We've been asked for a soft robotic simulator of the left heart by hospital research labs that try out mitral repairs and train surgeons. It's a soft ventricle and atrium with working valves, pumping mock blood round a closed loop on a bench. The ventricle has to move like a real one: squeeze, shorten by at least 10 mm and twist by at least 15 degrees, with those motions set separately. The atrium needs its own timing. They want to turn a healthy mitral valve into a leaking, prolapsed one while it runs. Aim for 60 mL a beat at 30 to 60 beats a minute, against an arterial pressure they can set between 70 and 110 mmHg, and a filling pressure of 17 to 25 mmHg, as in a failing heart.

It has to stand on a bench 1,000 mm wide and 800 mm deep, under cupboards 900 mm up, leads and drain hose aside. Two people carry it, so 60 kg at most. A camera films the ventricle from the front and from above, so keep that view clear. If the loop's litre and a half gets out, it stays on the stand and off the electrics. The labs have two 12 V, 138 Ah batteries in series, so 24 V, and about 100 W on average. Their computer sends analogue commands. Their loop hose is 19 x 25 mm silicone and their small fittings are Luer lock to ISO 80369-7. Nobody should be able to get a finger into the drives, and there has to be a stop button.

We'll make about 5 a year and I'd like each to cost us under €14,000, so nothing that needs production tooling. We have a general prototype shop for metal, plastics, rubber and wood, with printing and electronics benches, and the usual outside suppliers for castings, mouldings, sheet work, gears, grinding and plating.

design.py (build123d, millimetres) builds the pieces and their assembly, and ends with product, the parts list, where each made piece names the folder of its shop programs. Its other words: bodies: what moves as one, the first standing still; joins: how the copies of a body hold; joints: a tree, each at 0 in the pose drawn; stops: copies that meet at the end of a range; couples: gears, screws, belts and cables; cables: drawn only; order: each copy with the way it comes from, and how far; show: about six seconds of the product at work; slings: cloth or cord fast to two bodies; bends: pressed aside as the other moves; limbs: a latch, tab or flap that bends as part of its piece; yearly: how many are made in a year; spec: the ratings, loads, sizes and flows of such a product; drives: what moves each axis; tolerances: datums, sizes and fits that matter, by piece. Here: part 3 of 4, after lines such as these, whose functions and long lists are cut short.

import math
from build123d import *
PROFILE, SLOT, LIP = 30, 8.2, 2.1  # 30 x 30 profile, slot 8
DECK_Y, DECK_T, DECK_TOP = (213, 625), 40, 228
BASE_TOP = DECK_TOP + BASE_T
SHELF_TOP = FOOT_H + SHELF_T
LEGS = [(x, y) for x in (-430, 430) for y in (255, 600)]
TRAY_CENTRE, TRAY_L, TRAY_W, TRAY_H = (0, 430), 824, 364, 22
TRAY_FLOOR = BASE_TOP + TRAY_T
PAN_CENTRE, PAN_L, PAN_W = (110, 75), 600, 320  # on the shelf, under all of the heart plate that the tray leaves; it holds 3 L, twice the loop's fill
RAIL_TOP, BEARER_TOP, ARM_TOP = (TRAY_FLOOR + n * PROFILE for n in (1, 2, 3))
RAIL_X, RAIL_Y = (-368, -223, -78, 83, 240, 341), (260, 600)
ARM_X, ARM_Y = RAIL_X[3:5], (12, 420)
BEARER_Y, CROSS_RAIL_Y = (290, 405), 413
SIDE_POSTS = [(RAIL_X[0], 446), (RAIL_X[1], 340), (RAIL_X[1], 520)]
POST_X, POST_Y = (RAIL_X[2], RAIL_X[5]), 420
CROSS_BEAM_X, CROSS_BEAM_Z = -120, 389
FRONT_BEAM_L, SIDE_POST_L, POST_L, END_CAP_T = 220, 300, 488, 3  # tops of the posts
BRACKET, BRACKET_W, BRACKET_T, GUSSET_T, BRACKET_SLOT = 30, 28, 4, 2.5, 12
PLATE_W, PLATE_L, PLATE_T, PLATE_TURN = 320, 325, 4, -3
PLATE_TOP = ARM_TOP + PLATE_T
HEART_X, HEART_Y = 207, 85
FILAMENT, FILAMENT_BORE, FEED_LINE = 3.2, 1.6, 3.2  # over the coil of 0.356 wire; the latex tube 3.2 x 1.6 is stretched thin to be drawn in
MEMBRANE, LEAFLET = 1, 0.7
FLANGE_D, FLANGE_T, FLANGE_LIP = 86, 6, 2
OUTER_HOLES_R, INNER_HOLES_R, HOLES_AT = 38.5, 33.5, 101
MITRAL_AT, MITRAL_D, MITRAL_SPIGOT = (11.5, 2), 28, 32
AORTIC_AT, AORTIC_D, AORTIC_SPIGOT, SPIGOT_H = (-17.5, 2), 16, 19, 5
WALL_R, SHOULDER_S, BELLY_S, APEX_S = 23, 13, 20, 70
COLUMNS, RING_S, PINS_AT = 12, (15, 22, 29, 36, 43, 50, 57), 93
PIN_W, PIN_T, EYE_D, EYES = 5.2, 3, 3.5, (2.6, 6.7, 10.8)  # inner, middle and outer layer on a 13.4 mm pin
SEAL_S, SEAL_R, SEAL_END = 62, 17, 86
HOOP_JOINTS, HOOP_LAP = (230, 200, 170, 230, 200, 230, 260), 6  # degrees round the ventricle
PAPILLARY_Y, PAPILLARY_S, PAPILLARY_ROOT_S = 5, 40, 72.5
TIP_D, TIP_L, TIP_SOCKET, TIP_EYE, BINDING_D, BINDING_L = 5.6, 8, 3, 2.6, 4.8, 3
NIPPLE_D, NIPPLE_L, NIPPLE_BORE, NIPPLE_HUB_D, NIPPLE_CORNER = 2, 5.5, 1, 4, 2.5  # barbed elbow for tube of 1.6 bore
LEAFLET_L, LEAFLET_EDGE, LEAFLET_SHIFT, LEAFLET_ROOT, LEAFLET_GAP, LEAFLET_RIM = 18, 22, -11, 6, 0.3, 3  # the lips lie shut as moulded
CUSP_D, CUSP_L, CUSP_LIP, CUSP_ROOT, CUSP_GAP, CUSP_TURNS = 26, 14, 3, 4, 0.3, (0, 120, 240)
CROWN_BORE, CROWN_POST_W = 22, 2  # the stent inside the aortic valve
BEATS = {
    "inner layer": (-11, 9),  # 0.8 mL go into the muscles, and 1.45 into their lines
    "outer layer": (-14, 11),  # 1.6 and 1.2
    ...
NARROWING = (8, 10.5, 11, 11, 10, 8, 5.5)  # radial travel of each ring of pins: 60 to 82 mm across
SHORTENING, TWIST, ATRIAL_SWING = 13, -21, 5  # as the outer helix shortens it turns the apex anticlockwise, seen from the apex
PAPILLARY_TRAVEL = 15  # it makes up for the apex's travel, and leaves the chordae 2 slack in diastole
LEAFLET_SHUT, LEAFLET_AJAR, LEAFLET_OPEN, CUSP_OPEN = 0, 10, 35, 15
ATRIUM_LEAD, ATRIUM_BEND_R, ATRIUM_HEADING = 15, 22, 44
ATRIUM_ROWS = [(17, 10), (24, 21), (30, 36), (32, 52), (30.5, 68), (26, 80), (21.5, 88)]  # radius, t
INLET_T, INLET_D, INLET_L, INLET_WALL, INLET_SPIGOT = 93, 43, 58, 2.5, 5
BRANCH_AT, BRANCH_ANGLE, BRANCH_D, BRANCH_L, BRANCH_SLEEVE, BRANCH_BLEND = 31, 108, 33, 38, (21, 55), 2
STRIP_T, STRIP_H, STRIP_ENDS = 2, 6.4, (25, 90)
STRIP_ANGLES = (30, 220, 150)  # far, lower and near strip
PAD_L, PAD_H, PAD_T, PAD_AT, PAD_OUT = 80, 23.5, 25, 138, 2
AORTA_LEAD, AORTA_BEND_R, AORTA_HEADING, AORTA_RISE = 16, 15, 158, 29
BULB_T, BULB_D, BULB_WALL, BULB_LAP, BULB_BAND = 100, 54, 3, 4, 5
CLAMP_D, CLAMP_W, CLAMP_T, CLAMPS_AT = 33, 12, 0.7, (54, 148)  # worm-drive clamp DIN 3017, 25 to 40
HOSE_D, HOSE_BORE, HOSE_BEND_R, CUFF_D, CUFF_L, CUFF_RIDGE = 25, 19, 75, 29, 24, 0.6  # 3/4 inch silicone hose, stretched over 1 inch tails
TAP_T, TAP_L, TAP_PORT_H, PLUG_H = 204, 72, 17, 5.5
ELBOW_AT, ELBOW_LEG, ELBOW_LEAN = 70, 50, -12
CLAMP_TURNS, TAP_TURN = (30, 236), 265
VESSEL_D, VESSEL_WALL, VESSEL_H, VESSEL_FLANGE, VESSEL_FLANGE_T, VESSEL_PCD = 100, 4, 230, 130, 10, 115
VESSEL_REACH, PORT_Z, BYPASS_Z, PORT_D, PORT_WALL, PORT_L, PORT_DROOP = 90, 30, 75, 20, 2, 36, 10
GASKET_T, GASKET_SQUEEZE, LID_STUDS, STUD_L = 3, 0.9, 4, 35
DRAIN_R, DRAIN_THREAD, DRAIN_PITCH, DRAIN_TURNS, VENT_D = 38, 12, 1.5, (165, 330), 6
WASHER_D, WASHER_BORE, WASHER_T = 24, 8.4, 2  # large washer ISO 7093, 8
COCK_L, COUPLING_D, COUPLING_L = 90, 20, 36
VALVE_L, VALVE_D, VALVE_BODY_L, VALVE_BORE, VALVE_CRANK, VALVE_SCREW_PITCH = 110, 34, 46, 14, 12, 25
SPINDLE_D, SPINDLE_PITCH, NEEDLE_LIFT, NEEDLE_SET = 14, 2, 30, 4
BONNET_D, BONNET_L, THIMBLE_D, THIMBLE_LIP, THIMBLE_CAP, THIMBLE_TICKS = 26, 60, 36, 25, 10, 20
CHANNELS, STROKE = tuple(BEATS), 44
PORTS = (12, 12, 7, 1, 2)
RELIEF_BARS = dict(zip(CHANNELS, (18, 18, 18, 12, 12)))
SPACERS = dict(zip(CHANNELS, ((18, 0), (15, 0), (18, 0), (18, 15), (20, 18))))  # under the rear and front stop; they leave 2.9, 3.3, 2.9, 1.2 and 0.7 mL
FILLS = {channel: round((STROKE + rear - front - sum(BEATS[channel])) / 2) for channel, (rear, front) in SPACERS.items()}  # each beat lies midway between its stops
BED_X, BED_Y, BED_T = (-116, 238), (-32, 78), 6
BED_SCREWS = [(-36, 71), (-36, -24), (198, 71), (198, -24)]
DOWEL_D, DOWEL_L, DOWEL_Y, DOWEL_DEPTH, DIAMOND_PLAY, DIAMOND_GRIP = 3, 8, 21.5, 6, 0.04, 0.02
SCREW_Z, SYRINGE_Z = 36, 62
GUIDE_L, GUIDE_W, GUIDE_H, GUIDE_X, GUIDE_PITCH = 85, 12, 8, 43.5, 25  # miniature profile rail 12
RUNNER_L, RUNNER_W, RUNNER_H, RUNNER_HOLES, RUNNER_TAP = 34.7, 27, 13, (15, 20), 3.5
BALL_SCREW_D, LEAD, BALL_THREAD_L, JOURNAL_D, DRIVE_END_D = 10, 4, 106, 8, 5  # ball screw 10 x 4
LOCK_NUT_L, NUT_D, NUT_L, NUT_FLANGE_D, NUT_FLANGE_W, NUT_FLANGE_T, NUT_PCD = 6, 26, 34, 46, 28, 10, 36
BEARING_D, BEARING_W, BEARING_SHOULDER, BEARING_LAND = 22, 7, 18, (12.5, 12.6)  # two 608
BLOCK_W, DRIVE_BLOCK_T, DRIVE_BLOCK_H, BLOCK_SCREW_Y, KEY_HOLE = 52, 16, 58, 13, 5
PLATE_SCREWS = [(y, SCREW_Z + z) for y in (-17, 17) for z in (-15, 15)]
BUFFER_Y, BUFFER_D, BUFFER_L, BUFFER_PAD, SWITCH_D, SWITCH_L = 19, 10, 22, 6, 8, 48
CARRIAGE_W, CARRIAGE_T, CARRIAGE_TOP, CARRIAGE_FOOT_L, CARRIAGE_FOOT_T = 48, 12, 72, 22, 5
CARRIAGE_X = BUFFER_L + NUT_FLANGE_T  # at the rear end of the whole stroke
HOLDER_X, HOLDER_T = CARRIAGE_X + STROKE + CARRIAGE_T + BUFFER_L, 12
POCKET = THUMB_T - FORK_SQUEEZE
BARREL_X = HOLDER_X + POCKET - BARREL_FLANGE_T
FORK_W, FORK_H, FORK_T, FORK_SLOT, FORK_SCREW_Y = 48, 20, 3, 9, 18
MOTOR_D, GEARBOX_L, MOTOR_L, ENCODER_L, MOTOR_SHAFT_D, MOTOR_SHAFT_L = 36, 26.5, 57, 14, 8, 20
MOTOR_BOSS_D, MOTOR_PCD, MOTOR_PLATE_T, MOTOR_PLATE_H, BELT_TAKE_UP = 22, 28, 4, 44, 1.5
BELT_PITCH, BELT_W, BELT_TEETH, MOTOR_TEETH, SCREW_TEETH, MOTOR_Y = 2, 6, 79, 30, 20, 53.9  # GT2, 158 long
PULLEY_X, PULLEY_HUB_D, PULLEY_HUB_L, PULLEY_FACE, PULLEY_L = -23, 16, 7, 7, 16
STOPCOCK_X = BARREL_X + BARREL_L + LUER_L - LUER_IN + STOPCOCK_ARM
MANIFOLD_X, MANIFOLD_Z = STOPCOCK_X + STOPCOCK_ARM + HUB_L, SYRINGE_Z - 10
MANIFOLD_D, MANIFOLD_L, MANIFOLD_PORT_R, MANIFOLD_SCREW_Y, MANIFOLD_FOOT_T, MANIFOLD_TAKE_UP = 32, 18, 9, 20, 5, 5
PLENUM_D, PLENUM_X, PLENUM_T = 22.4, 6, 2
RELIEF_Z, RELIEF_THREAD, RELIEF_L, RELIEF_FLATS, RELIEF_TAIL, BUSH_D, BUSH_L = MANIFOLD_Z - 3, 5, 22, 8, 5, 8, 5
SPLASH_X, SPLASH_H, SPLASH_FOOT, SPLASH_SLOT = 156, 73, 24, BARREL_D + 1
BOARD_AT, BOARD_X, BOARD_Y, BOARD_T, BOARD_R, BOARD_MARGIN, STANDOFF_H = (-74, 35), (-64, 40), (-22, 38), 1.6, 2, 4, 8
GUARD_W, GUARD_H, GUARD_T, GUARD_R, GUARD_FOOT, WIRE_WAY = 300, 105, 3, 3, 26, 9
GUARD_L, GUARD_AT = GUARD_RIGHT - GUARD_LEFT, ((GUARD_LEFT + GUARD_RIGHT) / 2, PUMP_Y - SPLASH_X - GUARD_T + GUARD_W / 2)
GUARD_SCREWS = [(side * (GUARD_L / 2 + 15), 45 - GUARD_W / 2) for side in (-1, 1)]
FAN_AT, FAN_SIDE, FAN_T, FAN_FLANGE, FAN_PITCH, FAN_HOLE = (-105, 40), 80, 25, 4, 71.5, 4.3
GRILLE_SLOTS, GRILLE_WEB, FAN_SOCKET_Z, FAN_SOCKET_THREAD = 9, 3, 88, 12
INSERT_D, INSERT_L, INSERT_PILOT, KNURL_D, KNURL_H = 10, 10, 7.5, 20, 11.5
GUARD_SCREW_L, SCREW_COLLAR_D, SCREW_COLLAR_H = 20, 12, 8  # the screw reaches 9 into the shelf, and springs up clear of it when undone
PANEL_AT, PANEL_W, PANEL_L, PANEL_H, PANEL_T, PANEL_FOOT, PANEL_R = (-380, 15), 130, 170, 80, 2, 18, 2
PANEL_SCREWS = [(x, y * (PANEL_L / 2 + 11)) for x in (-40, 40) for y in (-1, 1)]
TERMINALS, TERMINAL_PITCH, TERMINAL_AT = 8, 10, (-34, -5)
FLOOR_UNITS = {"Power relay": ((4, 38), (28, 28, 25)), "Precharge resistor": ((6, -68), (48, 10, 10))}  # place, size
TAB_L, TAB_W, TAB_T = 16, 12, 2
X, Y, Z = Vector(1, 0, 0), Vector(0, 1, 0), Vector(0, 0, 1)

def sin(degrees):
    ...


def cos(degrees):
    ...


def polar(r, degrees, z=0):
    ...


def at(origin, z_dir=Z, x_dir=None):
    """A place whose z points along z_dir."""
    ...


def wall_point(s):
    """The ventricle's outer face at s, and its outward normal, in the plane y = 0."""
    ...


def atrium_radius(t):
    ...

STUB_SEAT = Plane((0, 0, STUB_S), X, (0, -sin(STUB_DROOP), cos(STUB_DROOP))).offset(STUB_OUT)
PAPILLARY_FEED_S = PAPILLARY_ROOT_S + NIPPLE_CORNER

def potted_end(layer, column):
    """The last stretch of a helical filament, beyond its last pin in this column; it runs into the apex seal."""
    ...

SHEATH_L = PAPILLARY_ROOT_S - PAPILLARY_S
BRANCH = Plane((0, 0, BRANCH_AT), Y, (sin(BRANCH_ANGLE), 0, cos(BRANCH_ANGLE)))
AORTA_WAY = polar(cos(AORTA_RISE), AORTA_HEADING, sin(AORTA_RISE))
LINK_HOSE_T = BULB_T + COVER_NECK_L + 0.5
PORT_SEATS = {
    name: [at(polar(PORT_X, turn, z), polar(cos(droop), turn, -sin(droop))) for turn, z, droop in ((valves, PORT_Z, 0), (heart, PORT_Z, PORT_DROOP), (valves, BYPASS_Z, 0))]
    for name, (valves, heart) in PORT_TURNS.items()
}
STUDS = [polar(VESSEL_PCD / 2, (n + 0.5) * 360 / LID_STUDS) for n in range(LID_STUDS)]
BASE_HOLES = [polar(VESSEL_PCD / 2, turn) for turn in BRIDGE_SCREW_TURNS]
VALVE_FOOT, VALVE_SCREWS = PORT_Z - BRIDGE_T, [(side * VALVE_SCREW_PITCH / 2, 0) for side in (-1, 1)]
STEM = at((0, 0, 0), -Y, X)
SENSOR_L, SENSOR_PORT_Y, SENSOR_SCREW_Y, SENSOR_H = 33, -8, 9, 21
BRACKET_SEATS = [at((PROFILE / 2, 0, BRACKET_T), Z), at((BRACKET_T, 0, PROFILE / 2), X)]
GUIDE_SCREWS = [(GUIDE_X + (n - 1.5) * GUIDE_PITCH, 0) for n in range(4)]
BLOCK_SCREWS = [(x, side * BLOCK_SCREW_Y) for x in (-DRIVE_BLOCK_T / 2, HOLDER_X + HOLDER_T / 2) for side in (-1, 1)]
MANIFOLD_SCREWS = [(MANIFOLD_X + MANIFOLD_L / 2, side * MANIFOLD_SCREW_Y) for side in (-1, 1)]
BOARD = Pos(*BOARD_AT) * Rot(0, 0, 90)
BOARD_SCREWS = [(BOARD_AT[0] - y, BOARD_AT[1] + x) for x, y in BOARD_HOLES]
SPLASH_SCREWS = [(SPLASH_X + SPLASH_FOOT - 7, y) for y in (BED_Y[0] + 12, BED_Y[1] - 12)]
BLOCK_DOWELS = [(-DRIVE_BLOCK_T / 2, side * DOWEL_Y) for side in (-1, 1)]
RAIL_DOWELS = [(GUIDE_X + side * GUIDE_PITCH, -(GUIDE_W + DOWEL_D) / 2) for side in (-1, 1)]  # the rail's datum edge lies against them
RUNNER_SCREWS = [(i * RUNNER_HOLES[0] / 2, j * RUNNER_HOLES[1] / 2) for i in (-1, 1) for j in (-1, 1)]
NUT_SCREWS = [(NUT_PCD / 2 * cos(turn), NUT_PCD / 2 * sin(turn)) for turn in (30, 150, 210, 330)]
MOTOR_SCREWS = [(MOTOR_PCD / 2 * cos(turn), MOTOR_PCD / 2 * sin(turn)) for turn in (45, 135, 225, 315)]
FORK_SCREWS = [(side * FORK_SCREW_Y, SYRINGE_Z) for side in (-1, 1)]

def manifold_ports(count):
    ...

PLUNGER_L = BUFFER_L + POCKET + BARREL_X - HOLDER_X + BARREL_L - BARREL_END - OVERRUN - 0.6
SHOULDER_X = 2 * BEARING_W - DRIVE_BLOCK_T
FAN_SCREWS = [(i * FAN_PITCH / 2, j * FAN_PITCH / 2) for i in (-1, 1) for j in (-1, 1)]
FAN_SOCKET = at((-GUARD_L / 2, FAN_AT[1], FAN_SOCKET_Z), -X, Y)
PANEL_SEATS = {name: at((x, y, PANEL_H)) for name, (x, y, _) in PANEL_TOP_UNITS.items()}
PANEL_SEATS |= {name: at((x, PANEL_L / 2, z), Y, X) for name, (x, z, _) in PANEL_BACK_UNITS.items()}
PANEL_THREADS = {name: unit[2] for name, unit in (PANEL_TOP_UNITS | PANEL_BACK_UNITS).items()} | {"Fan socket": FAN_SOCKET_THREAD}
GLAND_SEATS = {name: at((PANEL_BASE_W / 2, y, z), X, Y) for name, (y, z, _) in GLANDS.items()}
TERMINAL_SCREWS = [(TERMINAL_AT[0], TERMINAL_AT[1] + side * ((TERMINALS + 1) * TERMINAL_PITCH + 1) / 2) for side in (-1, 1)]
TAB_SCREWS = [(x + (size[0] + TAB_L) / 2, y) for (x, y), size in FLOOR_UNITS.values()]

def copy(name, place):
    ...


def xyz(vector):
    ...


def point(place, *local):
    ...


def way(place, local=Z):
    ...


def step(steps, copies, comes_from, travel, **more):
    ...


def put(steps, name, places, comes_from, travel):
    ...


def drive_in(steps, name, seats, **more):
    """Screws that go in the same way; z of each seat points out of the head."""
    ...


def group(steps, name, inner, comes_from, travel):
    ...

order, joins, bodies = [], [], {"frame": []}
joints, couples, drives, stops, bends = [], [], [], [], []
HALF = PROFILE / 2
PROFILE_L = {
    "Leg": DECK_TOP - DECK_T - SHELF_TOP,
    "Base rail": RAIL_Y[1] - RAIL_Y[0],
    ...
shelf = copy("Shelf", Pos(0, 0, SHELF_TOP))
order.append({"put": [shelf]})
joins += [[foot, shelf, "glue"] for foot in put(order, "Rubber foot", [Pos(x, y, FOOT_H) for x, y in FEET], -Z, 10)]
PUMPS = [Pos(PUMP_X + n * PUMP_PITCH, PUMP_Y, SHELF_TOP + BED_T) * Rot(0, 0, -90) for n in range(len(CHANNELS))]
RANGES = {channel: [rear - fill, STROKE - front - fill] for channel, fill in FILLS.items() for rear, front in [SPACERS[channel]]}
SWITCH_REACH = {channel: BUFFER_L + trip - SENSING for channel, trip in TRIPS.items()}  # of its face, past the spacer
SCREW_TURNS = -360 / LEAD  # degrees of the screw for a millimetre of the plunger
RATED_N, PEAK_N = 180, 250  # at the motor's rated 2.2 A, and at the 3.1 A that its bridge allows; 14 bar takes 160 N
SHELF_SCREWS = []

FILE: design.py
def build_pump(channel, ports, pump):
    """Set screws, and the screws of rail, carriage, nut, blocks, forks and motor, go in with medium thread lock that is safe on plastics."""
    steps, ahead = [], way(pump, X)

    def along(x, y=0, z=SCREW_Z, facing=X):
        return pump * at((x, y, z), facing, Y)

    def fitted_block(name, x, face, inward, spacer):
        """A block with its stop and end switch, which are set on the bench."""
        inner, stop, switch = [{"put": [copy(name, pump * Pos(x, 0, 0))]}], along(face, BUFFER_Y, facing=inward), along(face, -BUFFER_Y, facing=inward)
        if spacer:
            put(inner, f"Stop spacer {spacer}", [stop], way(stop), 10)
        buffers.extend(put(inner, "Stop buffer", [stop * Pos(0, 0, spacer)], way(stop), 12))
        put(inner, "End switch", [switch * Pos(0, 0, spacer + SWITCH_REACH[channel])], -way(switch), SWITCH_L + 15)
        put(inner, "Switch nut", [switch], way(switch), spacer + BUFFER_L)
        return inner

    fill, (rear_spacer, front_spacer), buffers = FILLS[channel], SPACERS[channel], []
    carriage_x = CARRIAGE_X + fill
    runner_x = carriage_x - CARRIAGE_FOOT_L / 2
    steps.append({"put": [bed := copy("Pump bed", pump)]})
    dowels = put(steps, "Dowel pin", [pump * Pos(x, y, -BED_T) for x, y in RAIL_DOWELS], Z, DOWEL_L)
    _, runner = step(steps, [copy("Guide rail", pump * Pos(GUIDE_X, 0, 0)), copy("Guide carriage", pump * Pos(runner_x, 0, 0))], Z, 15)
    for pair, aside in zip((GUIDE_SCREWS[2:], GUIDE_SCREWS[:2]), (-fill, STROKE - fill)):
        drive_in(steps, "Screw M3x8", [pump * Pos(x, y, GUIDE_H - 4.5) for x, y in pair], aside={runner: xyz(ahead * aside)})
    moving = [runner, pusher := put(steps, "Plunger pusher", [pump * Pos(carriage_x, 0, 0)], Z, 15)[0]]
    moving += drive_in(steps, "Screw M3x8", [pump * Pos(runner_x + x, y, RUNNER_H + CARRIAGE_FOOT_T) for x, y in RUNNER_SCREWS])
    screw, nut = step(steps, [copy("Ball screw", along(SHOULDER_X)), copy("Ball nut", along(carriage_x))], -ahead, 60)

    group(steps, f"{channel} drive block", fitted_block("Drive block", -DRIVE_BLOCK_T, 0, X, rear_spacer), -ahead, 90)
    group(steps, f"{channel} syringe holder", fitted_block("Syringe holder", HOLDER_X, HOLDER_X, -X, front_spacer), Z, 75)
    for name, (x, y) in zip(("Dowel pin", "Diamond pin"), BLOCK_DOWELS):
        dowels += put(steps, name, [pump * Pos(x, y, -DOWEL_L / 2)], -Z, DOWEL_L + 4)
    joins.extend([dowel, bed, "press"] for dowel in dowels)
    drive_in(steps, "Countersunk screw M4x16", [pump * at((x, y, -BED_T), -Z) for x, y in BLOCK_SCREWS])
    turning = [screw]
    for n in (1, 2):
        seat = along(SHOULDER_X - n * BEARING_W)
        turning += step(steps, [copy("Bearing inner ring", seat), copy("Bearing outer ring", seat)], -ahead, 45)[:1]
    turning += put(steps, "Bearing lock nut", [along(-DRIVE_BLOCK_T, facing=-X)], -ahead, 25)
    moving += [nut, *drive_in(steps, "Screw M4x20", [along(carriage_x - NUT_FLANGE_T, y, SCREW_Z + z, -X) for y, z in NUT_SCREWS])]  # the bearings now hold the screw in line
    plate_x = -DRIVE_BLOCK_T - MOTOR_PLATE_T
    put(steps, "Motor plate", [along(plate_x)], -ahead, 25)
    drive_in(steps, "Screw M4x12", [along(plate_x, y, z, -X) for y, z in PLATE_SCREWS])

    motor, shaft = step(steps, [copy(name, along(-DRIVE_BLOCK_T, MOTOR_Y, facing=-X)) for name in ("Gear motor", "Gear motor shaft")], ahead, 22)
    drive_in(steps, "Screw M3x10", [along(plate_x, MOTOR_Y + y, SCREW_Z + z, -X) for y, z in MOTOR_SCREWS])
    spinning, pulleys = [shaft], []
    for name, y, flat, body in (("Screw pulley", 0, DRIVE_END_D / 2 - 0.5, turning), ("Motor pulley", MOTOR_Y, MOTOR_SHAFT_D / 2 - 1, spinning)):
        hub = along(PULLEY_X, y, facing=-X)
        pulleys += put(steps, name, [hub], -ahead, 20)
        body += [pulleys[-1], *step(steps, [copy("Set screw M4x5", hub * at((flat + 5, 0, PULLEY_HUB_L / 2), X))], way(hub, X), 8)]
    belt = copy("Timing belt", along(PULLEY_X - PULLEY_HUB_L - 1 - PULLEY_FACE / 2))
    steps.append({"put": [belt], "in_place": "wound"})

    stops.extend({"joint": channel, "at": end, "between": [meets, buffer]} for end, meets, buffer in zip(RANGES[channel], (nut, pusher), buffers))
    put(steps, "Splash plate", [pump * Pos(SPLASH_X, 0, 0)], Z, 10)
    drive_in(steps, "Screw M3x8", [pump * Pos(x, y, GUARD_T) for x, y in SPLASH_SCREWS])

    thumb_x, stopcock = carriage_x + CARRIAGE_T - POCKET, pump * Pos(STOPCOCK_X, 0, SYRINGE_Z)
    wet = [{"put": [manifold := copy(f"Manifold {ports}-way", pump * Pos(MANIFOLD_X, 0, 0))]}]
    relief = [along(MANIFOLD_X, z=RELIEF_Z, facing=-X)]
    joins.append([*put(wet, "Relief bush", relief, -ahead, 10), manifold, "glue"])
    put(wet, f"Relief valve {RELIEF_BARS[channel]} bar", relief, -ahead, 10)
    cock, plug = step(wet, [copy("Stopcock", stopcock), copy("Stopcock plug", stopcock)], -ahead, 12)
    barrel, plunger = step(wet, [copy("Syringe barrel", along(BARREL_X, z=SYRINGE_Z)), copy("Syringe plunger", along(thumb_x, z=SYRINGE_Z))], -ahead, 12)
    joins.extend([cock, other, "press"] for other in (manifold, barrel))
    group(steps, f"{channel} syringe with its manifold", wet, Z, 25)
    moving += [plunger, *put(steps, "Clamp fork", [along(carriage_x + CARRIAGE_T, z=SYRINGE_Z) * Rot(0, 0, 180)], Z, 25)]
    moving += drive_in(steps, "Screw M3x16", [along(carriage_x, y, z, -X) for y, z in FORK_SCREWS])
    put(steps, "Clamp fork", [along(HOLDER_X - FORK_T, z=SYRINGE_Z) * Rot(0, 0, 180)], Z, 25)
    drive_in(steps, "Screw M3x16", [along(HOLDER_X + HOLDER_T, y, z) for y, z in FORK_SCREWS])
    drive_in(steps, "Screw M3x10", [pump * Pos(x, y, MANIFOLD_FOOT_T) for x, y in MANIFOLD_SCREWS])

    put(steps, "Standoff", [pump * Pos(x, y, 0) for x, y in BOARD_SCREWS], Z, 10)
    put(steps, "Pump controller board", [pump * Pos(0, 0, STANDOFF_H) * BOARD], Z, 10)
    drive_in(steps, "Screw M3x6", [pump * Pos(x, y, STANDOFF_H + BOARD_T) for x, y in BOARD_SCREWS])
    group(order, f"{channel} pump", steps, Z, 20)
    seats = [pump * Pos(x, y, 0) for x, y in BED_SCREWS]
    drive_in(order, "Wood screw 4.8x19", seats)
    SHELF_SCREWS.extend(seats)

    slide, spindle, rotor, tap = f"{channel} plunger", f"{channel} ball screw", f"{channel} motor", f"{channel} stopcock"
    bodies.update({slide: moving, spindle: turning, rotor: spinning, tap: [plug]})
    joints.append({"name": tap, "type": "hinge", "on": "frame", "moves": tap, "at": xyz(stopcock.position), "axis": xyz(way(pump, Y)), "range": [-90, 90], "holds_by": [cock, plug]})
    joints.append({"name": channel, "type": "slide", "on": "frame", "moves": slide, "at": xyz(point(pump, runner_x, 0, GUIDE_H / 2)), "axis": xyz(ahead), "range": RANGES[channel]})
    joints.append({"name": spindle, "type": "hinge", "on": "frame", "moves": spindle, "at": xyz(along(SHOULDER_X - BEARING_W).position), "axis": xyz(ahead)})
    joints.append({"name": rotor, "type": "hinge", "on": "frame", "moves": rotor, "at": xyz(along(-DRIVE_BLOCK_T, MOTOR_Y).position), "axis": xyz(ahead)})
    couples.append({"follows": spindle, "drive": channel, "ratio": SCREW_TURNS, "between": [screw, nut], "unit": True})
    couples.append({"follows": rotor, "drive": spindle, "between": pulleys[::-1], "belt": belt})
    drives.append({"joint": channel, "by": [motor, shaft], "rated": RATED_N, "peak": PEAK_N, "speed": 85})


for channel, ports, pump in zip(CHANNELS, PORTS, PUMPS):
    build_pump(channel, ports, pump)

# ---- Supply panel

PANEL = Pos(*PANEL_AT, SHELF_TOP)
TERMINAL_STRIP = PANEL * Pos(*TERMINAL_AT, PANEL_T)
steps = [{"put": [copy("Panel base", PANEL)]}]
for name, seat in GLAND_SEATS.items():
    put(steps, f"{name.capitalize()} gland", [PANEL * seat], X, 15)
    put(steps, "Gland nut", [PANEL * seat * at((0, 0, -PANEL_T), -Z, X)], -X, 12)
group(order, "panel base", steps, Z, 10)
steps = [{"put": [copy("Supply panel", PANEL)]}]
for name, seat in PANEL_SEATS.items():
    put(steps, name, [PANEL * seat], way(seat), 20)
    holder = "Stop contact block" if name == "Stop button" else f"Panel nut M{PANEL_THREADS[name]}"
    put(steps, holder, [PANEL * seat * at((0, 0, -PANEL_T), -Z)], -way(seat), 14)
put(order, "Terminal strip", [TERMINAL_STRIP], Z, 10)
for name, (place, _) in FLOOR_UNITS.items():
    put(order, name, [PANEL * Pos(*place, PANEL_T)], Z, 10)
seats = [PANEL * Pos(x, y, PANEL_T + 4) for x, y in TERMINAL_SCREWS] + [PANEL * Pos(x, y, PANEL_T + TAB_T) for x, y in TAB_SCREWS]
drive_in(order, "Wood screw 4.8x19", seats)
group(order, "supply panel", steps, Z, PANEL_H)
SHELF_SCREWS += seats + [PANEL * Pos(x, y, PANEL_T) for x, y in PANEL_SCREWS]
drive_in(order, "Wood screw 4.8x19", SHELF_SCREWS[-len(PANEL_SCREWS) :])

# ---- Deck, guard, pan, tray and frame

GUARD = Pos(*GUARD_AT, SHELF_TOP)
GUARD_INSERTS = [GUARD * Pos(x, y, 0) for x, y in GUARD_SCREWS]
put(order, "Wood insert", GUARD_INSERTS, Z, INSERT_L + 2)

(deck,) = put(order, "Deck", [Pos(0, 0, DECK_TOP)], Z, 10)
drive_in(order, "Countersunk screw M8x60", [Pos(x, y, DECK_TOP) for x, y in LEGS])
LEAD_CLIPS = [at((x, DECK_Y[0] + 25, DECK_TOP - DECK_T), -Z, -X) for x in (-150, -250, -350)]
joins += [[clip, deck, "glue"] for clip in put(order, "Cable clip", LEAD_CLIPS, -Z, 10)]

FAN = GUARD * Pos(*FAN_AT, GUARD_H - GUARD_T - FAN_T)
steps = [{"put": [guard := copy("Pump guard", GUARD)]}]
joins += [[collar, guard, "glue"] for collar in put(steps, "Screw collar", [seat * Pos(0, 0, GUARD_T) for seat in GUARD_INSERTS], Z, 10)]
_, fan_rotor = step(steps, [copy("Fan frame", FAN), copy("Fan rotor", FAN)], -Z, 10)
for x, y in FAN_SCREWS:
    put(steps, "Lock nut M4", [FAN * at((x, y, FAN_T - FAN_FLANGE), -Z)], Vector(x, y).normalized(), 12)
drive_in(steps, "Screw M4x20", [FAN * Pos(x, y, FAN_T + GUARD_T) for x, y in FAN_SCREWS])
put(steps, "Fan socket", [GUARD * FAN_SOCKET], -X, 20)
put(steps, f"Panel nut M{FAN_SOCKET_THREAD}", [GUARD * FAN_SOCKET * at((0, 0, -GUARD_T), -Z)], X, 14)
group(order, "guard with its fan", steps, Y, GUARD_W)
put(order, "Guard screw", [seat * Pos(0, 0, GUARD_T + SCREW_COLLAR_H) for seat in GUARD_INSERTS], Z, GUARD_SCREW_L + 2)
bodies["fan rotor"] = [fan_rotor]
joints.append({"name": "fan", "type": "hinge", "on": "frame", "moves": "fan rotor", "at": xyz(FAN.position), "axis": xyz(Z)})
joins.append([*put(order, "Drip pan", [Pos(*PAN_CENTRE, SHELF_TOP)], -Y, PAN_W), shelf, "rests"])

joins.append([*put(order, "Base board", [Pos(0, 0, BASE_TOP)], Z, 10), deck, "glue"])
(tray,) = put(order, "Spill tray", [Pos(*TRAY_CENTRE, BASE_TOP)], Z, 10)

RAIL_Z, BEARER_Z, ARM_Z = (top - HALF for top in (RAIL_TOP, BEARER_TOP, ARM_TOP))
RAIL_FOOT_Y = (RAIL_Y[0] + BRACKET_W / 2, RAIL_Y[1] - BRACKET_W / 2)
INNER_SIDES = [(ARM_X[0] + HALF, X), (ARM_X[1] - HALF, -X)]

# Each stage: its profiles (name, start, direction), then the brackets that fix them (corner, first leg, second leg).
FRAME = [
    (
        [("Base rail", (x, RAIL_Y[0], RAIL_Z), Y) for x in RAIL_X],
        [((x + side * HALF, RAIL_FOOT_Y[0], TRAY_FLOOR), X * side, Z) for x in RAIL_X for side in (-1, 1) if (x, side) != (RAIL_X[0], -1)]
        + [((x + side * HALF, RAIL_FOOT_Y[1], TRAY_FLOOR), X * side, Z) for x, side in zip(RAIL_X, (1, 1, 1, -1, -1, -1))],
    ),
    (
        [("Cross rail", (RAIL_X[4] + HALF, CROSS_RAIL_Y, RAIL_Z), X)],
        [((x, CROSS_RAIL_Y + HALF, TRAY_FLOOR), Y, Z) for x in (RAIL_X[4] + PROFILE, RAIL_X[5] - PROFILE)],
    ),
    (
        [("Bearer", (ARM_X[0] - HALF, y, BEARER_Z), X) for y in BEARER_Y],
        [((x, y + HALF, RAIL_TOP), Y, Z) for x in ARM_X for y in BEARER_Y],
    ),
    (
        [("Arm", (x, ARM_Y[0], ARM_Z), Y) for x in ARM_X],
        [((x, y, BEARER_TOP), leg, Z) for x, leg in INNER_SIDES for y in BEARER_Y],
    ),
    (
        [("Front beam", (ARM_X[0] - HALF, ARM_Y[0] - HALF, ARM_Z), X)],
        [((x, ARM_Y[0], ARM_Z), leg, Y) for x, leg in INNER_SIDES],
    ),
    (
        [("Side post", (x, y, RAIL_TOP), Z) for x, y in SIDE_POSTS] + [("Vessel post", (x, POST_Y, RAIL_TOP), Z) for x in POST_X],
        [((x, y - HALF, RAIL_TOP), -Y, Z) for x, y in SIDE_POSTS] + [((x, POST_Y + side * HALF, RAIL_TOP), Y * side, Z) for x in POST_X for side in (-1, 1)],
    ),
    (
        [("Cross beam", (CROSS_BEAM_X, POST_Y - PROFILE, CROSS_BEAM_Z), X)],
        [((x, POST_Y - HALF, CROSS_BEAM_Z - HALF), -Y, -Z) for x in POST_X],
    ),
]
SENSOR = Pos(RAIL_X[1], RAIL_Y[0] + SENSOR_L / 2, RAIL_TOP)
SENSOR_SEAT = SENSOR * Pos(0, SENSOR_SCREW_Y, BRACKET_T)
FRAME_SEATS = [at(corner, up, leg) * seat for _, brackets in FRAME for corner, leg, up in brackets for seat in BRACKET_SEATS] + [SENSOR_SEAT]


def on_tray(seat):
    return seat.position.Z < TRAY_FLOOR + BRACKET_T + 1


BASE_SCREWS = [seat for seat in FRAME_SEATS if on_tray(seat)]


def slot_nuts(place, length):
    """The nuts for all the screws that enter this profile."""
    lips = [seat * Pos(0, 0, -BRACKET_T - LIP) for seat in FRAME_SEATS]
    inside = [(lip, (place.inverse() * lip).position) for lip in lips]
    return [at(lip.position, way(lip), way(place)) for lip, p in inside if max(abs(p.X), abs(p.Y)) < HALF and 0 < p.Z < length]


for profiles, brackets in FRAME:
    for name, start, direction in profiles:
        place = at(start, direction, Z if direction != Z else X)
        profile = copy(name, place)
        steps = [{"put": [profile]}]
        put(steps, "Slot nut M6", slot_nuts(place, PROFILE_L[name]), -direction, PROFILE_L[name] + 10)
        capped = {"Front beam": (0, 1), "Side post": (1,)}.get(name, ())
        for end in capped:
            seat = place * at((0, 0, end * PROFILE_L[name]), Z if end else -Z, X)
            joins.append([*put(steps, "End cap", [seat], way(seat), 10), profile, "press"])
        group(order, f"{profile} with its nuts", steps, Z, 35)
    for corner, leg, up in brackets:
        bracket = at(corner, up, leg)
        (angle,) = put(order, "Corner bracket", [bracket], (leg + up).normalized(), 8)
        if on_tray(bracket):
            joins.append([angle, tray, "glue"])  # bedded in silicone, which seals the screw's hole in the tray
        for seat in (bracket * seat for seat in BRACKET_SEATS):
            screw = copy("Wood screw 4.8x25" if on_tray(seat) else "Screw M6x12", seat)
            if Z in (up, -up):
                step(order, [screw], way(seat), 26 if on_tray(seat) else 13)
            else:
                order.append({"put": [screw], "path": [xyz(way(seat) * 32), xyz(Z * PROFILE)]})
(sensor,) = put(order, "Pressure sensor", [SENSOR], Z, 10)
drive_in(order, "Screw M6x12", [SENSOR_SEAT])
SENSOR_PLUG = SENSOR * Pos(0, SENSOR_PORT_Y, SENSOR_H)
joins.append([*put(order, "Luer plug", [SENSOR_PLUG], Z, 10), sensor, "press"])

PLATE = Pos(0, 0, ARM_TOP) * Rot(0, 0, PLATE_TURN)
(plate,) = put(order, "Heart plate", [PLATE], Z, 10)
joins += [[plate, carrier, "rests"] for carrier in ("Arm-1", "Arm-2", "Front beam-1")]

# ---- Compliance chamber, valves and reservoir: two of the chamber's ports face the reservoir's

LINE_TURN = -math.degrees(math.asin(VESSEL_REACH / (POST_X[1] - POST_X[0])))
VESSEL_GAP = (POST_X[1] - POST_X[0]) * cos(LINE_TURN) - VESSEL_REACH
CHAMBER, RESERVOIR = (Pos(x, POST_Y, RAIL_TOP + POST_L + VESSEL_FLANGE_T - VESSEL_H) * Rot(0, 0, LINE_TURN + turn) * Pos(VESSEL_REACH, 0, 0) for x, turn in zip(POST_X, (0, -90)))
CHAMBER_CUFFS, RESERVOIR_CUFFS = ([vessel * seat * Pos(0, 0, PORT_L - CUFF_L) for seat in seats] for vessel, seats in zip((CHAMBER, RESERVOIR), PORT_SEATS.values()))
BRIDGE = CHAMBER * Pos(VESSEL_GAP / 2, 0, 0)
VALVE, BYPASS = (BRIDGE * Pos(0, 0, z) for z in (PORT_Z, BYPASS_Z))
DRAINS, BRIDGE_THREADS = [], []


def build_vessel(name, vessel, turn, drain, comes_from):
    bottom, top = Pos(point(vessel, 0, 0, -VESSEL_FLANGE_T)) * Rot(0, 0, turn), vessel * Pos(0, 0, VESSEL_H)
    steps = [{"put": [base := copy("Vessel base", bottom)]}]
    (tube,) = put(steps, name, [vessel], Z, 10)
    (collar,) = put(steps, "Vessel collar", [top * Pos(0, 0, -VESSEL_FLANGE_T)], Z, 15)
    ports = [put(steps, "Vessel port", [vessel * seat], way(vessel * seat), 10)[0] for seat in PORT_SEATS[name]]
    joins.extend([tube, other, "glue"] for other in (base, collar, *ports))
    put(steps, "Stud M5", [top * Pos(stud + Z * (STUD_L - VESSEL_FLANGE_T)) for stud in STUDS], Z, 12)
    DRAINS.append(Pos(point(bottom, DRAIN_R, 0, 0)))
    put(steps, drain, DRAINS[-1:], -Z, 12)
    group(order, f"{tube} with its base", steps, comes_from, CUFF_L + 5)
    put(order, "Washer", [top * Pos(-VESSEL_REACH, 0, 0)], Z, 10)
    drive_in(order, "Screw M8x30", [top * Pos(-VESSEL_REACH, 0, WASHER_T)])
    BRIDGE_THREADS.extend(point(BRIDGE.inverse() * bottom, hole + Z * VESSEL_FLANGE_T) for hole in BASE_HOLES)
    cover = top * Pos(0, 0, GASKET_T - GASKET_SQUEEZE)
    put(order, "Vessel gasket", [top], Z, STUD_L)
    (lid,) = put(order, "Vessel lid", [cover], Z, STUD_L)
    put(order, "Knurled nut M5", [cover * Pos(stud + Z * VESSEL_FLANGE_T) for stud in STUDS], Z, 15)
    return lid, ports


def port_clamp(cuff, comes_from):
    """The vessels' and the valve's tails are plain, and need a clamp each"""
    return put(order, "Port clamp", [at(point(cuff, 0, 0, CUFF_L / 2), way(cuff), Z - way(cuff) * way(cuff).Z)], comes_from, 3 * CUFF_L)[0]


def valve_hose(start, cuffs):
    (hose,) = put(order, "Valve hose", [start], LINE, CUFF_L + 5)
    joins.extend([port_clamp(cuff, LINE), hose, "clamp"] for cuff in cuffs)
    return hose


def bridge_screws(threads):
    drive_in(order, "Screw M4x20", [BRIDGE * at(place - Z * VESSEL_FLANGE_T, -Z) for place in threads])


LINE = way(CHAMBER, X)
VALVE_CUFFS, BYPASS_CUFFS = ([unit * at(X * side * (VALVE_L / 2 - CUFF_L), X * side) for side in (-1, 1)] for unit in (VALVE, BYPASS))
lid, chamber_ports = build_vessel("Vessel tube", CHAMBER, DRAIN_TURNS[0], "Drain cock", Z)
joins.append([*put(order, "Vent plug", [CHAMBER * Pos(0, 0, VESSEL_H + GASKET_T - GASKET_SQUEEZE + VESSEL_FLANGE_T)], Z, 10), lid, "press"])
put(order, "Hose coupling", [DRAINS[0] * Pos(0, 0, -COCK_L)], -Z, 10)
put(order, "Valve bridge", [BRIDGE], LINE, 35)
bridge_screws(BRIDGE_THREADS)
hoses = [valve_hose(CHAMBER_CUFFS[0], [CHAMBER_CUFFS[0], VALVE_CUFFS[0]])]
NEEDLE = VALVE * STEM * Pos(0, 0, NEEDLE_SET)
valve, needle = step(order, [copy("Resistance valve", VALVE), copy("Resistance valve needle", NEEDLE)], LINE, CUFF_L + 5)
drive_in(order, "Screw M4x12", [BRIDGE * at((x, y, 0), -Z) for x, y in VALVE_SCREWS])
hoses += [valve_hose(RESERVOIR_CUFFS[0], [VALVE_CUFFS[1], RESERVOIR_CUFFS[0]])]
bypass_hoses = [valve_hose(CHAMBER_CUFFS[2], [CHAMBER_CUFFS[2], BYPASS_CUFFS[0]])]
(bypass,) = put(order, "Loop relief valve", [BYPASS], LINE, CUFF_L + 5)
bypass_hoses += [valve_hose(RESERVOIR_CUFFS[2], [BYPASS_CUFFS[1], RESERVOIR_CUFFS[2]])]
_, reservoir_ports = build_vessel("Reservoir tube", RESERVOIR, DRAIN_TURNS[1], "Drain plug", LINE)
bridge_screws(BRIDGE_THREADS[len(BASE_HOLES) :])
for pair, unit, n in ((hoses, valve, 0), (bypass_hoses, bypass, 2)):
    joins += [[hose, tail, "press"] for hose, port in zip(pair, (chamber_ports[n], reservoir_ports[n])) for tail in (port, unit)]
bodies["valve needle"] = [needle]
NEEDLE_TURNS = [360 * (lift - NEEDLE_SET) / SPINDLE_PITCH for lift in (0, NEEDLE_LIFT)]
joints.append({"name": "resistance", "type": "screw", "pitch": SPINDLE_PITCH, "on": "frame", "moves": "valve needle", "at": xyz(point(VALVE * STEM, 0, 0, BONNET_L / 2)), "axis": xyz(way(NEEDLE)),
               "range": NEEDLE_TURNS, "holds_by": [valve, needle]})

# ---- Heart

HEART = at((HEART_X, HEART_Y, PLATE_TOP + FLANGE_D / 2), -Y, X)
LONG_AXIS, APEX = way(HEART), point(HEART, 0, 0, APEX_S)
MITRAL = HEART * Pos(*MITRAL_AT, 0)
ATRIUM = at(point(HEART, *MITRAL_AT, -FLANGE_T - ATRIUM_LEAD), polar(1, ATRIUM_HEADING), polar(1, ATRIUM_HEADING + 90))
AORTA = at(point(HEART, *AORTIC_AT, -FLANGE_T - AORTA_LEAD), AORTA_WAY, Y - AORTA_WAY * AORTA_WAY.Y)
INLET = ATRIUM * Pos(0, 0, INLET_T)
BRANCH_WAY = way(INLET * Location(BRANCH))
ELBOW = at(point(INLET * Location(BRANCH), 0, 0, ELBOW_AT), Z.rotate(Axis((0, 0, 0), BRANCH_WAY), ELBOW_LEAN), BRANCH_WAY)
TAP = AORTA * Pos(0, 0, TAP_T) * Rot(0, 0, TAP_TURN)
TAP_PLUG = TAP * at((TAP_PORT_H, 0, 0), X)
INLET_TAIL, OUTLET_TAIL = ELBOW * Pos(0, 0, ELBOW_LEG - CUFF_L), TAP * Pos(0, 0, TAP_L / 2 - CUFF_L)


def geared(channel, travel):
    """The ratio of what a channel's beat moves through travel, and its range between the pump's stops."""
    low, high = BEATS[channel]
    ratio = travel / (high - low)
    return ratio, sorted(round(ratio * end, 3) for end in RANGES[channel])


def follow(name, body, root, axis, flexes, channel, swing):
    """A place on a soft wall that its filament moves through swing degrees in a beat."""
    ratio, ends = geared(channel, swing)
    joints.append({"name": name, "type": "hinge", "on": "frame", "moves": body, "at": xyz(root), "axis": xyz(axis.normalized()), "range": ends, "flexes": flexes})
    couples.append({"follows": name, "drive": channel, "ratio": ratio, "cable": True})


steps = [{"put": [skeleton := copy("Cardiac skeleton flange", HEART)]}]
(mitral,) = put(steps, "Mitral valve", [MITRAL], LONG_AXIS, 12)

inner = [{"put": [ventricle := copy("Ventricle membrane", HEART)]}]
PAPILLARY_SEATS = [HEART * Pos(0, side * PAPILLARY_Y, PAPILLARY_S) for side in (-1, 1)]
bodies["apex"], potted = [], []
for n, seat in enumerate(PAPILLARY_SEATS, 1):
    (tube,) = put(inner, "Papillary tube", [seat * Pos(0, 0, -TIP_SOCKET)], -LONG_AXIS, 20)
    (sheath,) = put(inner, "Papillary sheath", [seat], -LONG_AXIS, 40)
    (tip,) = put(inner, "Papillary tip", [seat], -LONG_AXIS, 10)
    root = seat * Pos(0, 0, SHEATH_L)
    (nipple,) = put(inner, "Papillary elbow", [root], LONG_AXIS, 10)
    inner.append({"put": [binding := copy("Thread binding", root)], "in_place": "tied"})  # it holds sheath and tube behind the barb
    bodies["apex"] += [tube, sheath, nipple, binding]
    bodies[f"papillary tip {n}"] = [tip]
    potted += [nipple, binding]
    joins += [[nipple, tube, "press"], [sheath, tube, "glue"], [binding, sheath, "tie"], [tip, tube, "glue"]]
    bends += [[sheath, tip], [tube, tip], [ventricle, tube], [ventricle, sheath], [ventricle, binding]]

# The seal is cast on the bare membrane, round the helices' knotted ends; the pins are then threaded on from the free ends, apex first
(seal,) = put(inner, "Silicone apex seal", [HEART], LONG_AXIS, 15)
(stub,) = put(inner, "Apex stub", [HEART * Location(STUB_SEAT)], way(HEART * Location(STUB_SEAT)), 10)

# Each pin is glued to its filaments, and its foot is bedded on the membrane in silicone; all three layers move it.
PINS = {}
for i, (s, narrowing) in enumerate(zip(RING_S, NARROWING)):
    foot, normal = wall_point(s)
    for j in range(COLUMNS):
        column = HEART * Rot(0, 0, PINS_AT + (j - i / 2) * 360 / COLUMNS)
        PINS[i, j] = column * at(foot, normal, Y)
        body = f"wall {i + 1}.{j + 1}"
        bodies[body] = put(inner, "Guide pin", [PINS[i, j]], way(PINS[i, j]), 5)
        bends.append([ventricle, *bodies[body]])
        turn = way(column, -Y) * math.degrees(narrowing / (APEX_S - s)) + LONG_AXIS * TWIST * s / APEX_S
        follow(f"ventricle {body}", body, APEX, turn, ventricle, "middle layer", turn.length)
bodies["apex"] += [seal, stub]
joins += [[seal, other, "glue"] for other in (ventricle, stub)] + [[seal, other, "overmould"] for other in potted]
group(steps, "ventricle", inner, LONG_AXIS, 30)
joins += [[skeleton, mitral, "glue"], [skeleton, ventricle, "glue"]]

APEX_MOVES = {"slide": ("inner layer", SHORTENING), "turn": ("outer layer", TWIST)}
joints.append({"name": "apex of the soft ventricle", "type": "turn-slide", "on": "frame", "moves": "apex", "at": xyz(APEX), "axis": xyz(LONG_AXIS), "flexes": ventricle,
               "range": {part: geared(*move)[1] for part, move in APEX_MOVES.items()}})
couples += [{"follows": f"apex of the soft ventricle.{part}", "drive": move[0], "ratio": geared(*move)[0], "cable": True} for part, move in APEX_MOVES.items()]
bends.append([ventricle, seal])
for n, seat in enumerate(PAPILLARY_SEATS, 1):
    name, (ratio, ends) = f"lengthening of papillary muscle {n}", geared("papillary muscles", PAPILLARY_TRAVEL)
    joints.append({"name": name, "type": "slide", "on": "apex", "moves": f"papillary tip {n}", "at": xyz(seat.position), "axis": xyz(-LONG_AXIS), "range": ends, "flexes": f"Papillary tube-{n}"})
    couples.append({"follows": name, "drive": "papillary muscles", "ratio": ratio, "cable": True})
# The liquid alone moves the valves, and slack chordae let the mitral leaflets bulge into the atrium and leak.
limbs = [
    {"name": f"{name} leaflet", "of": mitral, "box": [[-MITRAL_D, min(0, side * MITRAL_D), LEAFLET_ROOT], [MITRAL_D, max(0, side * MITRAL_D), LEAFLET_L + 1]],
     "at": xyz(point(MITRAL, 0, side * MITRAL_D / 3, LEAFLET_ROOT)), "axis": xyz(way(MITRAL, -X * side)), "range": [LEAFLET_SHUT, LEAFLET_OPEN]}
    for name, side in (("anterior", 1), ("posterior", -1))
]

(aorta,) = put(steps, "Aorta", [AORTA], -LONG_AXIS, 10)
(atrium,) = put(steps, "Atrium membrane", [ATRIUM], -LONG_AXIS, 10)
(inlet,) = put(steps, "Inlet cylinder", [INLET], way(INLET), 10)
joins += [[skeleton, aorta, "glue"], [skeleton, atrium, "glue"], [atrium, inlet, "glue"]]
STRIPS = [ATRIUM * at((0, 0, 0), polar(1, angle).cross(Z), polar(1, angle)) for angle in STRIP_ANGLES]
for n, (place, angle) in enumerate(zip(STRIPS, STRIP_ANGLES), 1):
    body = f"atrial strip {n}"
    bodies[body] = put(steps, "Atrial strip", [place], way(place, X), 5)
    joins.append([*bodies[body], atrium, "glue"])
    bends.append([atrium, *bodies[body]])
    follow(f"atrium wall at strip {n}", body, point(ATRIUM, polar(ATRIUM_ROWS[0][0], angle, ATRIUM_ROWS[0][1])), -way(place), atrium, "atrium", ATRIAL_SWING)

(pad,) = put(order, "Foam pad", [ATRIUM * Pos(-PAD_OUT, PLATE_TOP + PAD_H / 2 - ATRIUM.position.Z, PAD_AT - PAD_T / 2)], Z, 10)
group(order, "heart", steps, Z, 60)
joins += [[pad, plate, "rests"], [skeleton, plate, "rests"]]

# ---- Outlet and inlet

BULB = AORTA * Pos(0, 0, BULB_T)
CLAMPS = [AORTA * Pos(0, 0, t) * Rot(0, 0, turn) for t, turn in zip(CLAMPS_AT, CLAMP_TURNS)]
(lower_clamp,) = put(order, "Hose clamp", CLAMPS[:1], AORTA_WAY, 20)
steps = [{"put": [seat_half := copy("Bulb seat half", BULB * Rot(180, 0, 0))]}]
AORTIC_VALVE = BULB * Pos(0, 0, -BULB_LAP)
(aortic,) = put(steps, "Aortic valve", [AORTIC_VALVE], AORTA_WAY, CUSP_L + CUSP_LIP + 5)
REACH = CROWN_BORE / 2 - 2  # only the cusps' middles swing, clear of the posts
BELLIES = [((0, -REACH / 2), (REACH, REACH / 2)), ((-REACH, 0), (0, REACH)), ((-REACH, -REACH), (0, 0))]
for n, (turn, (low, high)) in enumerate(zip(CUSP_TURNS, BELLIES), 1):
    limbs.append({"name": f"aortic cusp {n}", "of": aortic, "box": [[*low, CUSP_ROOT], [*high, CUSP_L + CUSP_LIP + 1]],
                  "at": xyz(point(AORTIC_VALVE, polar(CROWN_BORE / 2, turn, CUSP_ROOT))), "axis": xyz(way(AORTIC_VALVE, polar(1, turn + 90))), "range": [0, CUSP_OPEN]})
(cover_half,) = put(steps, "Bulb cover half", [BULB], AORTA_WAY, 20)
(link,) = put(steps, "Link hose", [AORTA * Pos(0, 0, LINK_HOSE_T)], AORTA_WAY, 30)
(sleeve,) = put(steps, "Neck sleeve", [AORTA * Pos(0, 0, LINK_HOSE_T)], AORTA_WAY, 65)
(upper_clamp,) = put(steps, "Hose clamp", CLAMPS[1:], AORTA_WAY, 65)
(tap,) = put(steps, "Tap connector", [TAP], AORTA_WAY, 30)
(plug,) = put(steps, "Luer plug", [TAP_PLUG], way(TAP_PLUG), 10)
group(order, "outlet", steps, AORTA_WAY, 25)
steps = [{"put": [elbow := copy("Inlet elbow", ELBOW)]}]
(inlet_sleeve,) = put(steps, "Inlet sleeve", [INLET * Location(BRANCH.offset(BRANCH_SLEEVE[0]))], -BRANCH_WAY, 40)
group(order, "inlet elbow", steps, BRANCH_WAY, 25)
hanging = [port_clamp(cuff, way(cuff)) for cuff in (RESERVOIR_CUFFS[1], CHAMBER_CUFFS[1])]
# The long hoses are bent and pushed onto their tails
order.append({"put": [inlet_hose := copy("Inlet hose", INLET_TAIL), outlet_hose := copy("Outlet hose", OUTLET_TAIL)], "in_place": "threaded"})
joins += [[seat_half, cover_half, "glue"], [inlet, inlet_sleeve, "glue"]]
joins += [[*pair, "clamp"] for pair in ((lower_clamp, aorta), (upper_clamp, sleeve), (hanging[0], inlet_hose), (hanging[1], outlet_hose))]
joins += [[*pair, "press"] for pair in ((aortic, seat_half), (aorta, seat_half), (link, cover_half), (link, sleeve), (link, tap), (plug, tap), (inlet_sleeve, elbow))]
joins += [[*pair, "press"] for pair in ((inlet_hose, elbow), (inlet_hose, reservoir_ports[1]), (outlet_hose, tap), (outlet_hose, chamber_ports[1]))]

# ---------------------------------------------------------------- Filaments, feed lines and wiring

# Supply: 24 V from two 12 V batteries, 4 A mean and 15 A peak, by a lead with its own 20 A fuse on the battery's pole, through the battery socket,
# a 15 A fuse, the isolator, one NC contact of the latching stop button and the 40 A power relay to the terminal strip.
# The relay's coil, 24 V 0.08 A, hangs on the strip through the button's other NC contact, so it holds itself; either contact alone cuts all five drives.
# Letting the stop button out starts nothing. The start button bridges the relay through 4.7 ohm, and charges the boards' capacitors with 5 A at most
# until the relay pulls in. Each pump then creeps to its rear switch to find its count, and waits there until its command has come to that end.
# Each pump: 24 V, 2.2 A rated, by a cable of 2 x 0.75 mm2 from the strip to its board, whose DRV8874 bridge (6 A, set to 3.1) drives the motor.
# What the muscles give back in systole, 2.5 W mean and 10 W peak, goes into a 47 ohm, 7 W resistor, switched in 1.5 V above the inlet.
# When the rail is cut, a relay on the board drops and shorts the motor, which brakes the plunger. There are no other brakes.
# The fan, 24 V 0.1 A, runs whenever the rail is on, by a two-core cable from the strip to a socket in the guard's end.
# 5 V, 50 mA from the board's regulator feeds its processor and the motor's encoder, which shares the motor's six-core cable.
# Both end switches (24 V, NPN) have a three-core cable each to the board.
# The five analogue commands come from the signal socket, which also takes the pressure sensor's cable.
# A circuit that has lost water needs less motor current at the end of diastole; its board sees that, stops the pump and blinks its lamp.
cables = []
RED, BLACK, COIL, BINDING = "#c8161a plastic", "black plastic", "#77756f paint", "stainless steel"  # the coils are bare, dull steel


def course(points):
    """Body, place and direction of each point; a point that has no direction takes it from its neighbours."""
    points = [p if isinstance(p, list) else ["frame", p] for p in points]
    places = [Vector(p[1]) for p in points]
    legs = [(b - a).normalized() for a, b in zip(places, places[1:])]
    ways = [a + b for a, b in zip(legs[:1] + legs, legs + legs[-1:])] or [Z]
    return [[p[0], xyz(place), xyz(Vector(p[2] if len(p) > 2 else free).normalized())] for p, place, free in zip(points, places, ways)]


def cable(d, finish, points):
    cables.append({"d": d, "finish": finish, "through": course(points)})
    return cables[-1]["through"]


def strand(route, n):
    """The nth line of a bundle; each point of the route is x, y, z and how loosely the lines lie there."""
    side, line = X, []
    for k, (_, centre, along) in enumerate(course([p[:3] for p in route])):
        along = Vector(along)
        side = (side - along * side.dot(along)).normalized()
        offset = polar(FEED_LINE * 0.6 * route[k][3] * math.sqrt(n + 0.4), 137.5 * n + 14 * k)
        line.append(["frame", Vector(centre) + side * offset.X + along.cross(side) * offset.Y, along])
    return line


def feed(channel, port, finish, route, filament, water=False):
    """A line from its manifold to a filament, the binding of their joint, and the filament; the water in them moves the wall."""
    n = CHANNELS.index(channel)
    socket = PUMPS[n] * at((MANIFOLD_X, 0, MANIFOLD_Z), X, Y) * Pos(manifold_ports(PORTS[n])[port])
    ahead, filament = way(socket), course(filament)
    body, start, along = filament[0]
    line = cable(FEED_LINE, finish, [["frame", point(socket, 0, 0, out), ahead] for out in (MANIFOLD_L - 8, MANIFOLD_L + 16)] + route + filament[:1])
    if len(filament) > 1:
        cable(FILAMENT + 0.8, BINDING, [[body, Vector(start) + Vector(along) * by, along] for by in (-4, 0)])
        cable(FILAMENT, COIL, filament)
    if water:
        piston = point(PUMPS[n], CARRIAGE_X + FILLS[channel] + CARRIAGE_T - POCKET + PLUNGER_L, 0, SYRINGE_Z)
        cable(0.6, "clear", [[f"{channel} plunger", piston, ahead], ["frame", point(PUMPS[n], MANIFOLD_X + PLENUM_X, 0, SYRINGE_Z), ahead], *line, *filament[1:]])


def from_pump(channel, route):
    """The bundle sags over the drip pan, so that no water runs along it to the manifold, and swings up to its route."""
    mouth, rise = point(PUMPS[CHANNELS.index(channel)], MANIFOLD_X + MANIFOLD_L, 0, MANIFOLD_Z), Vector(route[0][:3])
    return [(mouth.X * 0.75, mouth.Y - 70, mouth.Z - 8, 1), (mouth.X * 0.45, PAN_CENTRE[1] - 30, mouth.Z - 16, 1.2), (rise.X + mouth.X * 0.05, rise.Y + 15, mouth.Z + 22, 1.3)]


def eye(i, j, layer):
    return [f"wall {i + 1}.{j % COLUMNS + 1}", point(PINS[i, j % COLUMNS], 0, 0, EYES[layer])]


def behind_flange(radius, angle, depth):
    return point(HEART, polar(radius, angle, -FLANGE_T - depth))


OUTER_ROUTE = [(-22, -84, 175, 1.6), (-5, -31, 245, 1.7), (-12, 14, 282, 1.4), (-16, 52, 310, 1.2), (-18, 98, 333, 1), (-8, 135, 349, 1), (35, 148, 372, 1.2), (90, 152, 392, 1.3), (140, 155, 399, 1.1)]
INNER_ROUTE = [(-125, -98, 160, 1.2), (-45, -10, 168, 1.2), (20, 60, 197, 1), (10, 75, 232, 1), (-18, 125, 285, 1), (-22, 168, 338, 1), (2, 184, 362, 1), (40, 188, 364, 1), (90, 184, 370, 1), (145, 166, 385, 1)]
HOOP_ROUTE = [(5, -86, 165, 1.3), (-4, -12, 240, 1.3), (-14, 60, 300, 1.1), (-12, 112, 342, 1), (14, 110, 362, 1), (42, 98, 368, 1)]
ATRIAL_ROUTE = [(-5, -85, 185), (-20, -24, 262), (-14, 25, 319), (-8, 46, 346), (18, 54, 376), (44, 82, 379), (80, 78, 381), (122, 53, 388), (165, 22, 400), (197, 6, 413), (226, 9, 418), (241, 26, 417)]
PAPILLARY_ROUTE = HOOP_ROUTE + [(100, 72, 374, 1), (150, 32, 384, 0.8)]
STEP, CREST = 360 / COLUMNS, 80

for channel, layer, finish, route, radius, hand in (("inner layer", 0, BLACK, INNER_ROUTE, INNER_HOLES_R, 1), ("outer layer", 2, RED, OUTER_ROUTE, OUTER_HOLES_R, 0)):
    for j in range(COLUMNS):
        hole = HOLES_AT + (j - hand) * STEP
        end = (hole + 100) % 360 - 100
        out, back = radius + 6 + 2 * hand + j % 3 * FILAMENT, j % 2 * FILAMENT
        if end > 170:  # under the aorta
            fan = [behind_flange(50, 200, 36 + back), behind_flange(radius + 2, end + (200 - end) / 4, 19 + back)]
        elif end > 95:  # over the atrium's neck, and back in front of the aorta
            fan = [behind_flange(out - 10, 120, 46), behind_flange(out - 8, CREST, 42 + back), behind_flange(out - 5, 58, 26 + back)]
            fan += [behind_flange(out - 4, turn, 11 + back) for turn in range(85, int(end) - 10, 28)]
        else:  # round the atrium's neck
            fan = [behind_flange(out - 12, 120, 42 + back)]
            fan += [behind_flange(out - 8 * max(sin(turn), 0) ** 2, turn, 7 + back + 20 * max(sin(turn), 0) ** 2) for turn in range(85, int(end) + 10, -35)]
        filament = [["frame", behind_flange(radius, hole, depth), LONG_AXIS] for depth in (2, -FLANGE_T - 1)]
        filament += [eye(i, j + hand * i, layer) for i in range(len(RING_S))]
        start, knot = (point(HEART, end) for end in potted_end(channel, j + hand * (len(RING_S) - 1)))
        filament += [["apex", place, knot - start] for place in (start + (knot - start) * 0.2, knot)]
        feed(channel, j, finish, strand(from_pump(channel, route) + route, j) + fan, filament, water=j == 0)

for i, joint in enumerate(HOOP_JOINTS):  # each hoop's tail laps its own feed end, and the two are bound and glued: a closed ring
    first = round((joint - PINS_AT) / STEP + i / 2)
    hoop = [eye(i, first + j, 1) for j in range(COLUMNS)]
    (body, centre), (way_in, aside, out) = hoop[0], (way(PINS[i, first % COLUMNS], axis) for axis in (X, Y, Z))
    lap = [centre - way_in * (PIN_T / 2 + back) for back in (HOOP_LAP, 0.5)]
    filament = [[body, lap[0] + out * FILAMENT * 0.7, way_in - out * 0.4], *hoop, *([body, place - out * FILAMENT * k, way_in] for place, k in zip(lap, (0.3, 0.7)))]
    cable(2 * FILAMENT + 0.4, BINDING, [[body, place, way_in] for place in (lap[0] + way_in * 1.5, lap[1])])
    near, tie = centre - way_in * 13 + out * 9, Vector(HOOP_ROUTE[-1][:3])
    between = (near + tie) / 2 + Z * 2 + Y * (8 - i)
    feed("middle layer", i, RED, strand(from_pump("middle layer", HOOP_ROUTE) + HOOP_ROUTE, i) + [between, near], filament, water=True)

for n, seat in enumerate(PAPILLARY_SEATS):
    entry = [["apex", point(seat, -out, 0, PAPILLARY_FEED_S - PAPILLARY_S), X] for out in (SEAL_R + 4, NIPPLE_CORNER)]  # the line is bound on the elbow's barb
    tip = [f"papillary tip {n + 1}", seat.position, -LONG_AXIS]
    feed("papillary muscles", n, RED, strand(from_pump("papillary muscles", PAPILLARY_ROUTE) + PAPILLARY_ROUTE, len(RING_S) + n) + entry[:1], entry[1:], water=True)
    cables[-1]["through"] += course([["apex", point(seat, 0, 0, SHEATH_L), -LONG_AXIS], tip])
    for across in (-8, -3, 3, 8):  # chordae, bonded into the leaflets' thick edges and cut to be just taut on the shut valve; their ends stay there
        edge = point(MITRAL, LEAFLET_SHIFT + across, (2 * n - 1) * (LEAFLET_GAP / 2 + LEAFLET), LEAFLET_L)
        cable(0.5, "white plastic", [[tip[0], point(seat, math.copysign(TIP_D / 2, across), 0, TIP_EYE - TIP_L)], ["frame", edge]])


def on_atrium(angle, t, above=STRIP_H / 2):
    return point(ATRIUM, polar(atrium_radius(t) + above, angle, t))


FORK = Vector(245, 48, 414)
feed("atrium", 0, RED, [p[:3] for p in from_pump("atrium", ATRIAL_ROUTE)] + ATRIAL_ROUTE, [["frame", FORK, (0.1, 1, -0.1)]], water=True)
trunk = cables[-1]["through"]
cable(FILAMENT + 1.4, "#3a3a3a plastic", [["frame", FORK + Y * by, (0.1, 1, -0.1)] for by in (-3, 2)])
BRANCHES = [[FORK, (255, 64, 416), (258, 84, 412), (268, 101, 405.6), (276, 107, 405.6)], [FORK, (254, 66, 405), (259, 87, 401), (268, 101, 402.4), (276, 107, 402.4)]]
for branch in BRANCHES:
    cable(FEED_LINE, RED, branch)
    cable(FEED_LINE + 2, RED, [Vector(branch[-1]) - X * 3, Vector(branch[-1]) + X * 2])  # a potted sleeve, in which it parts in three
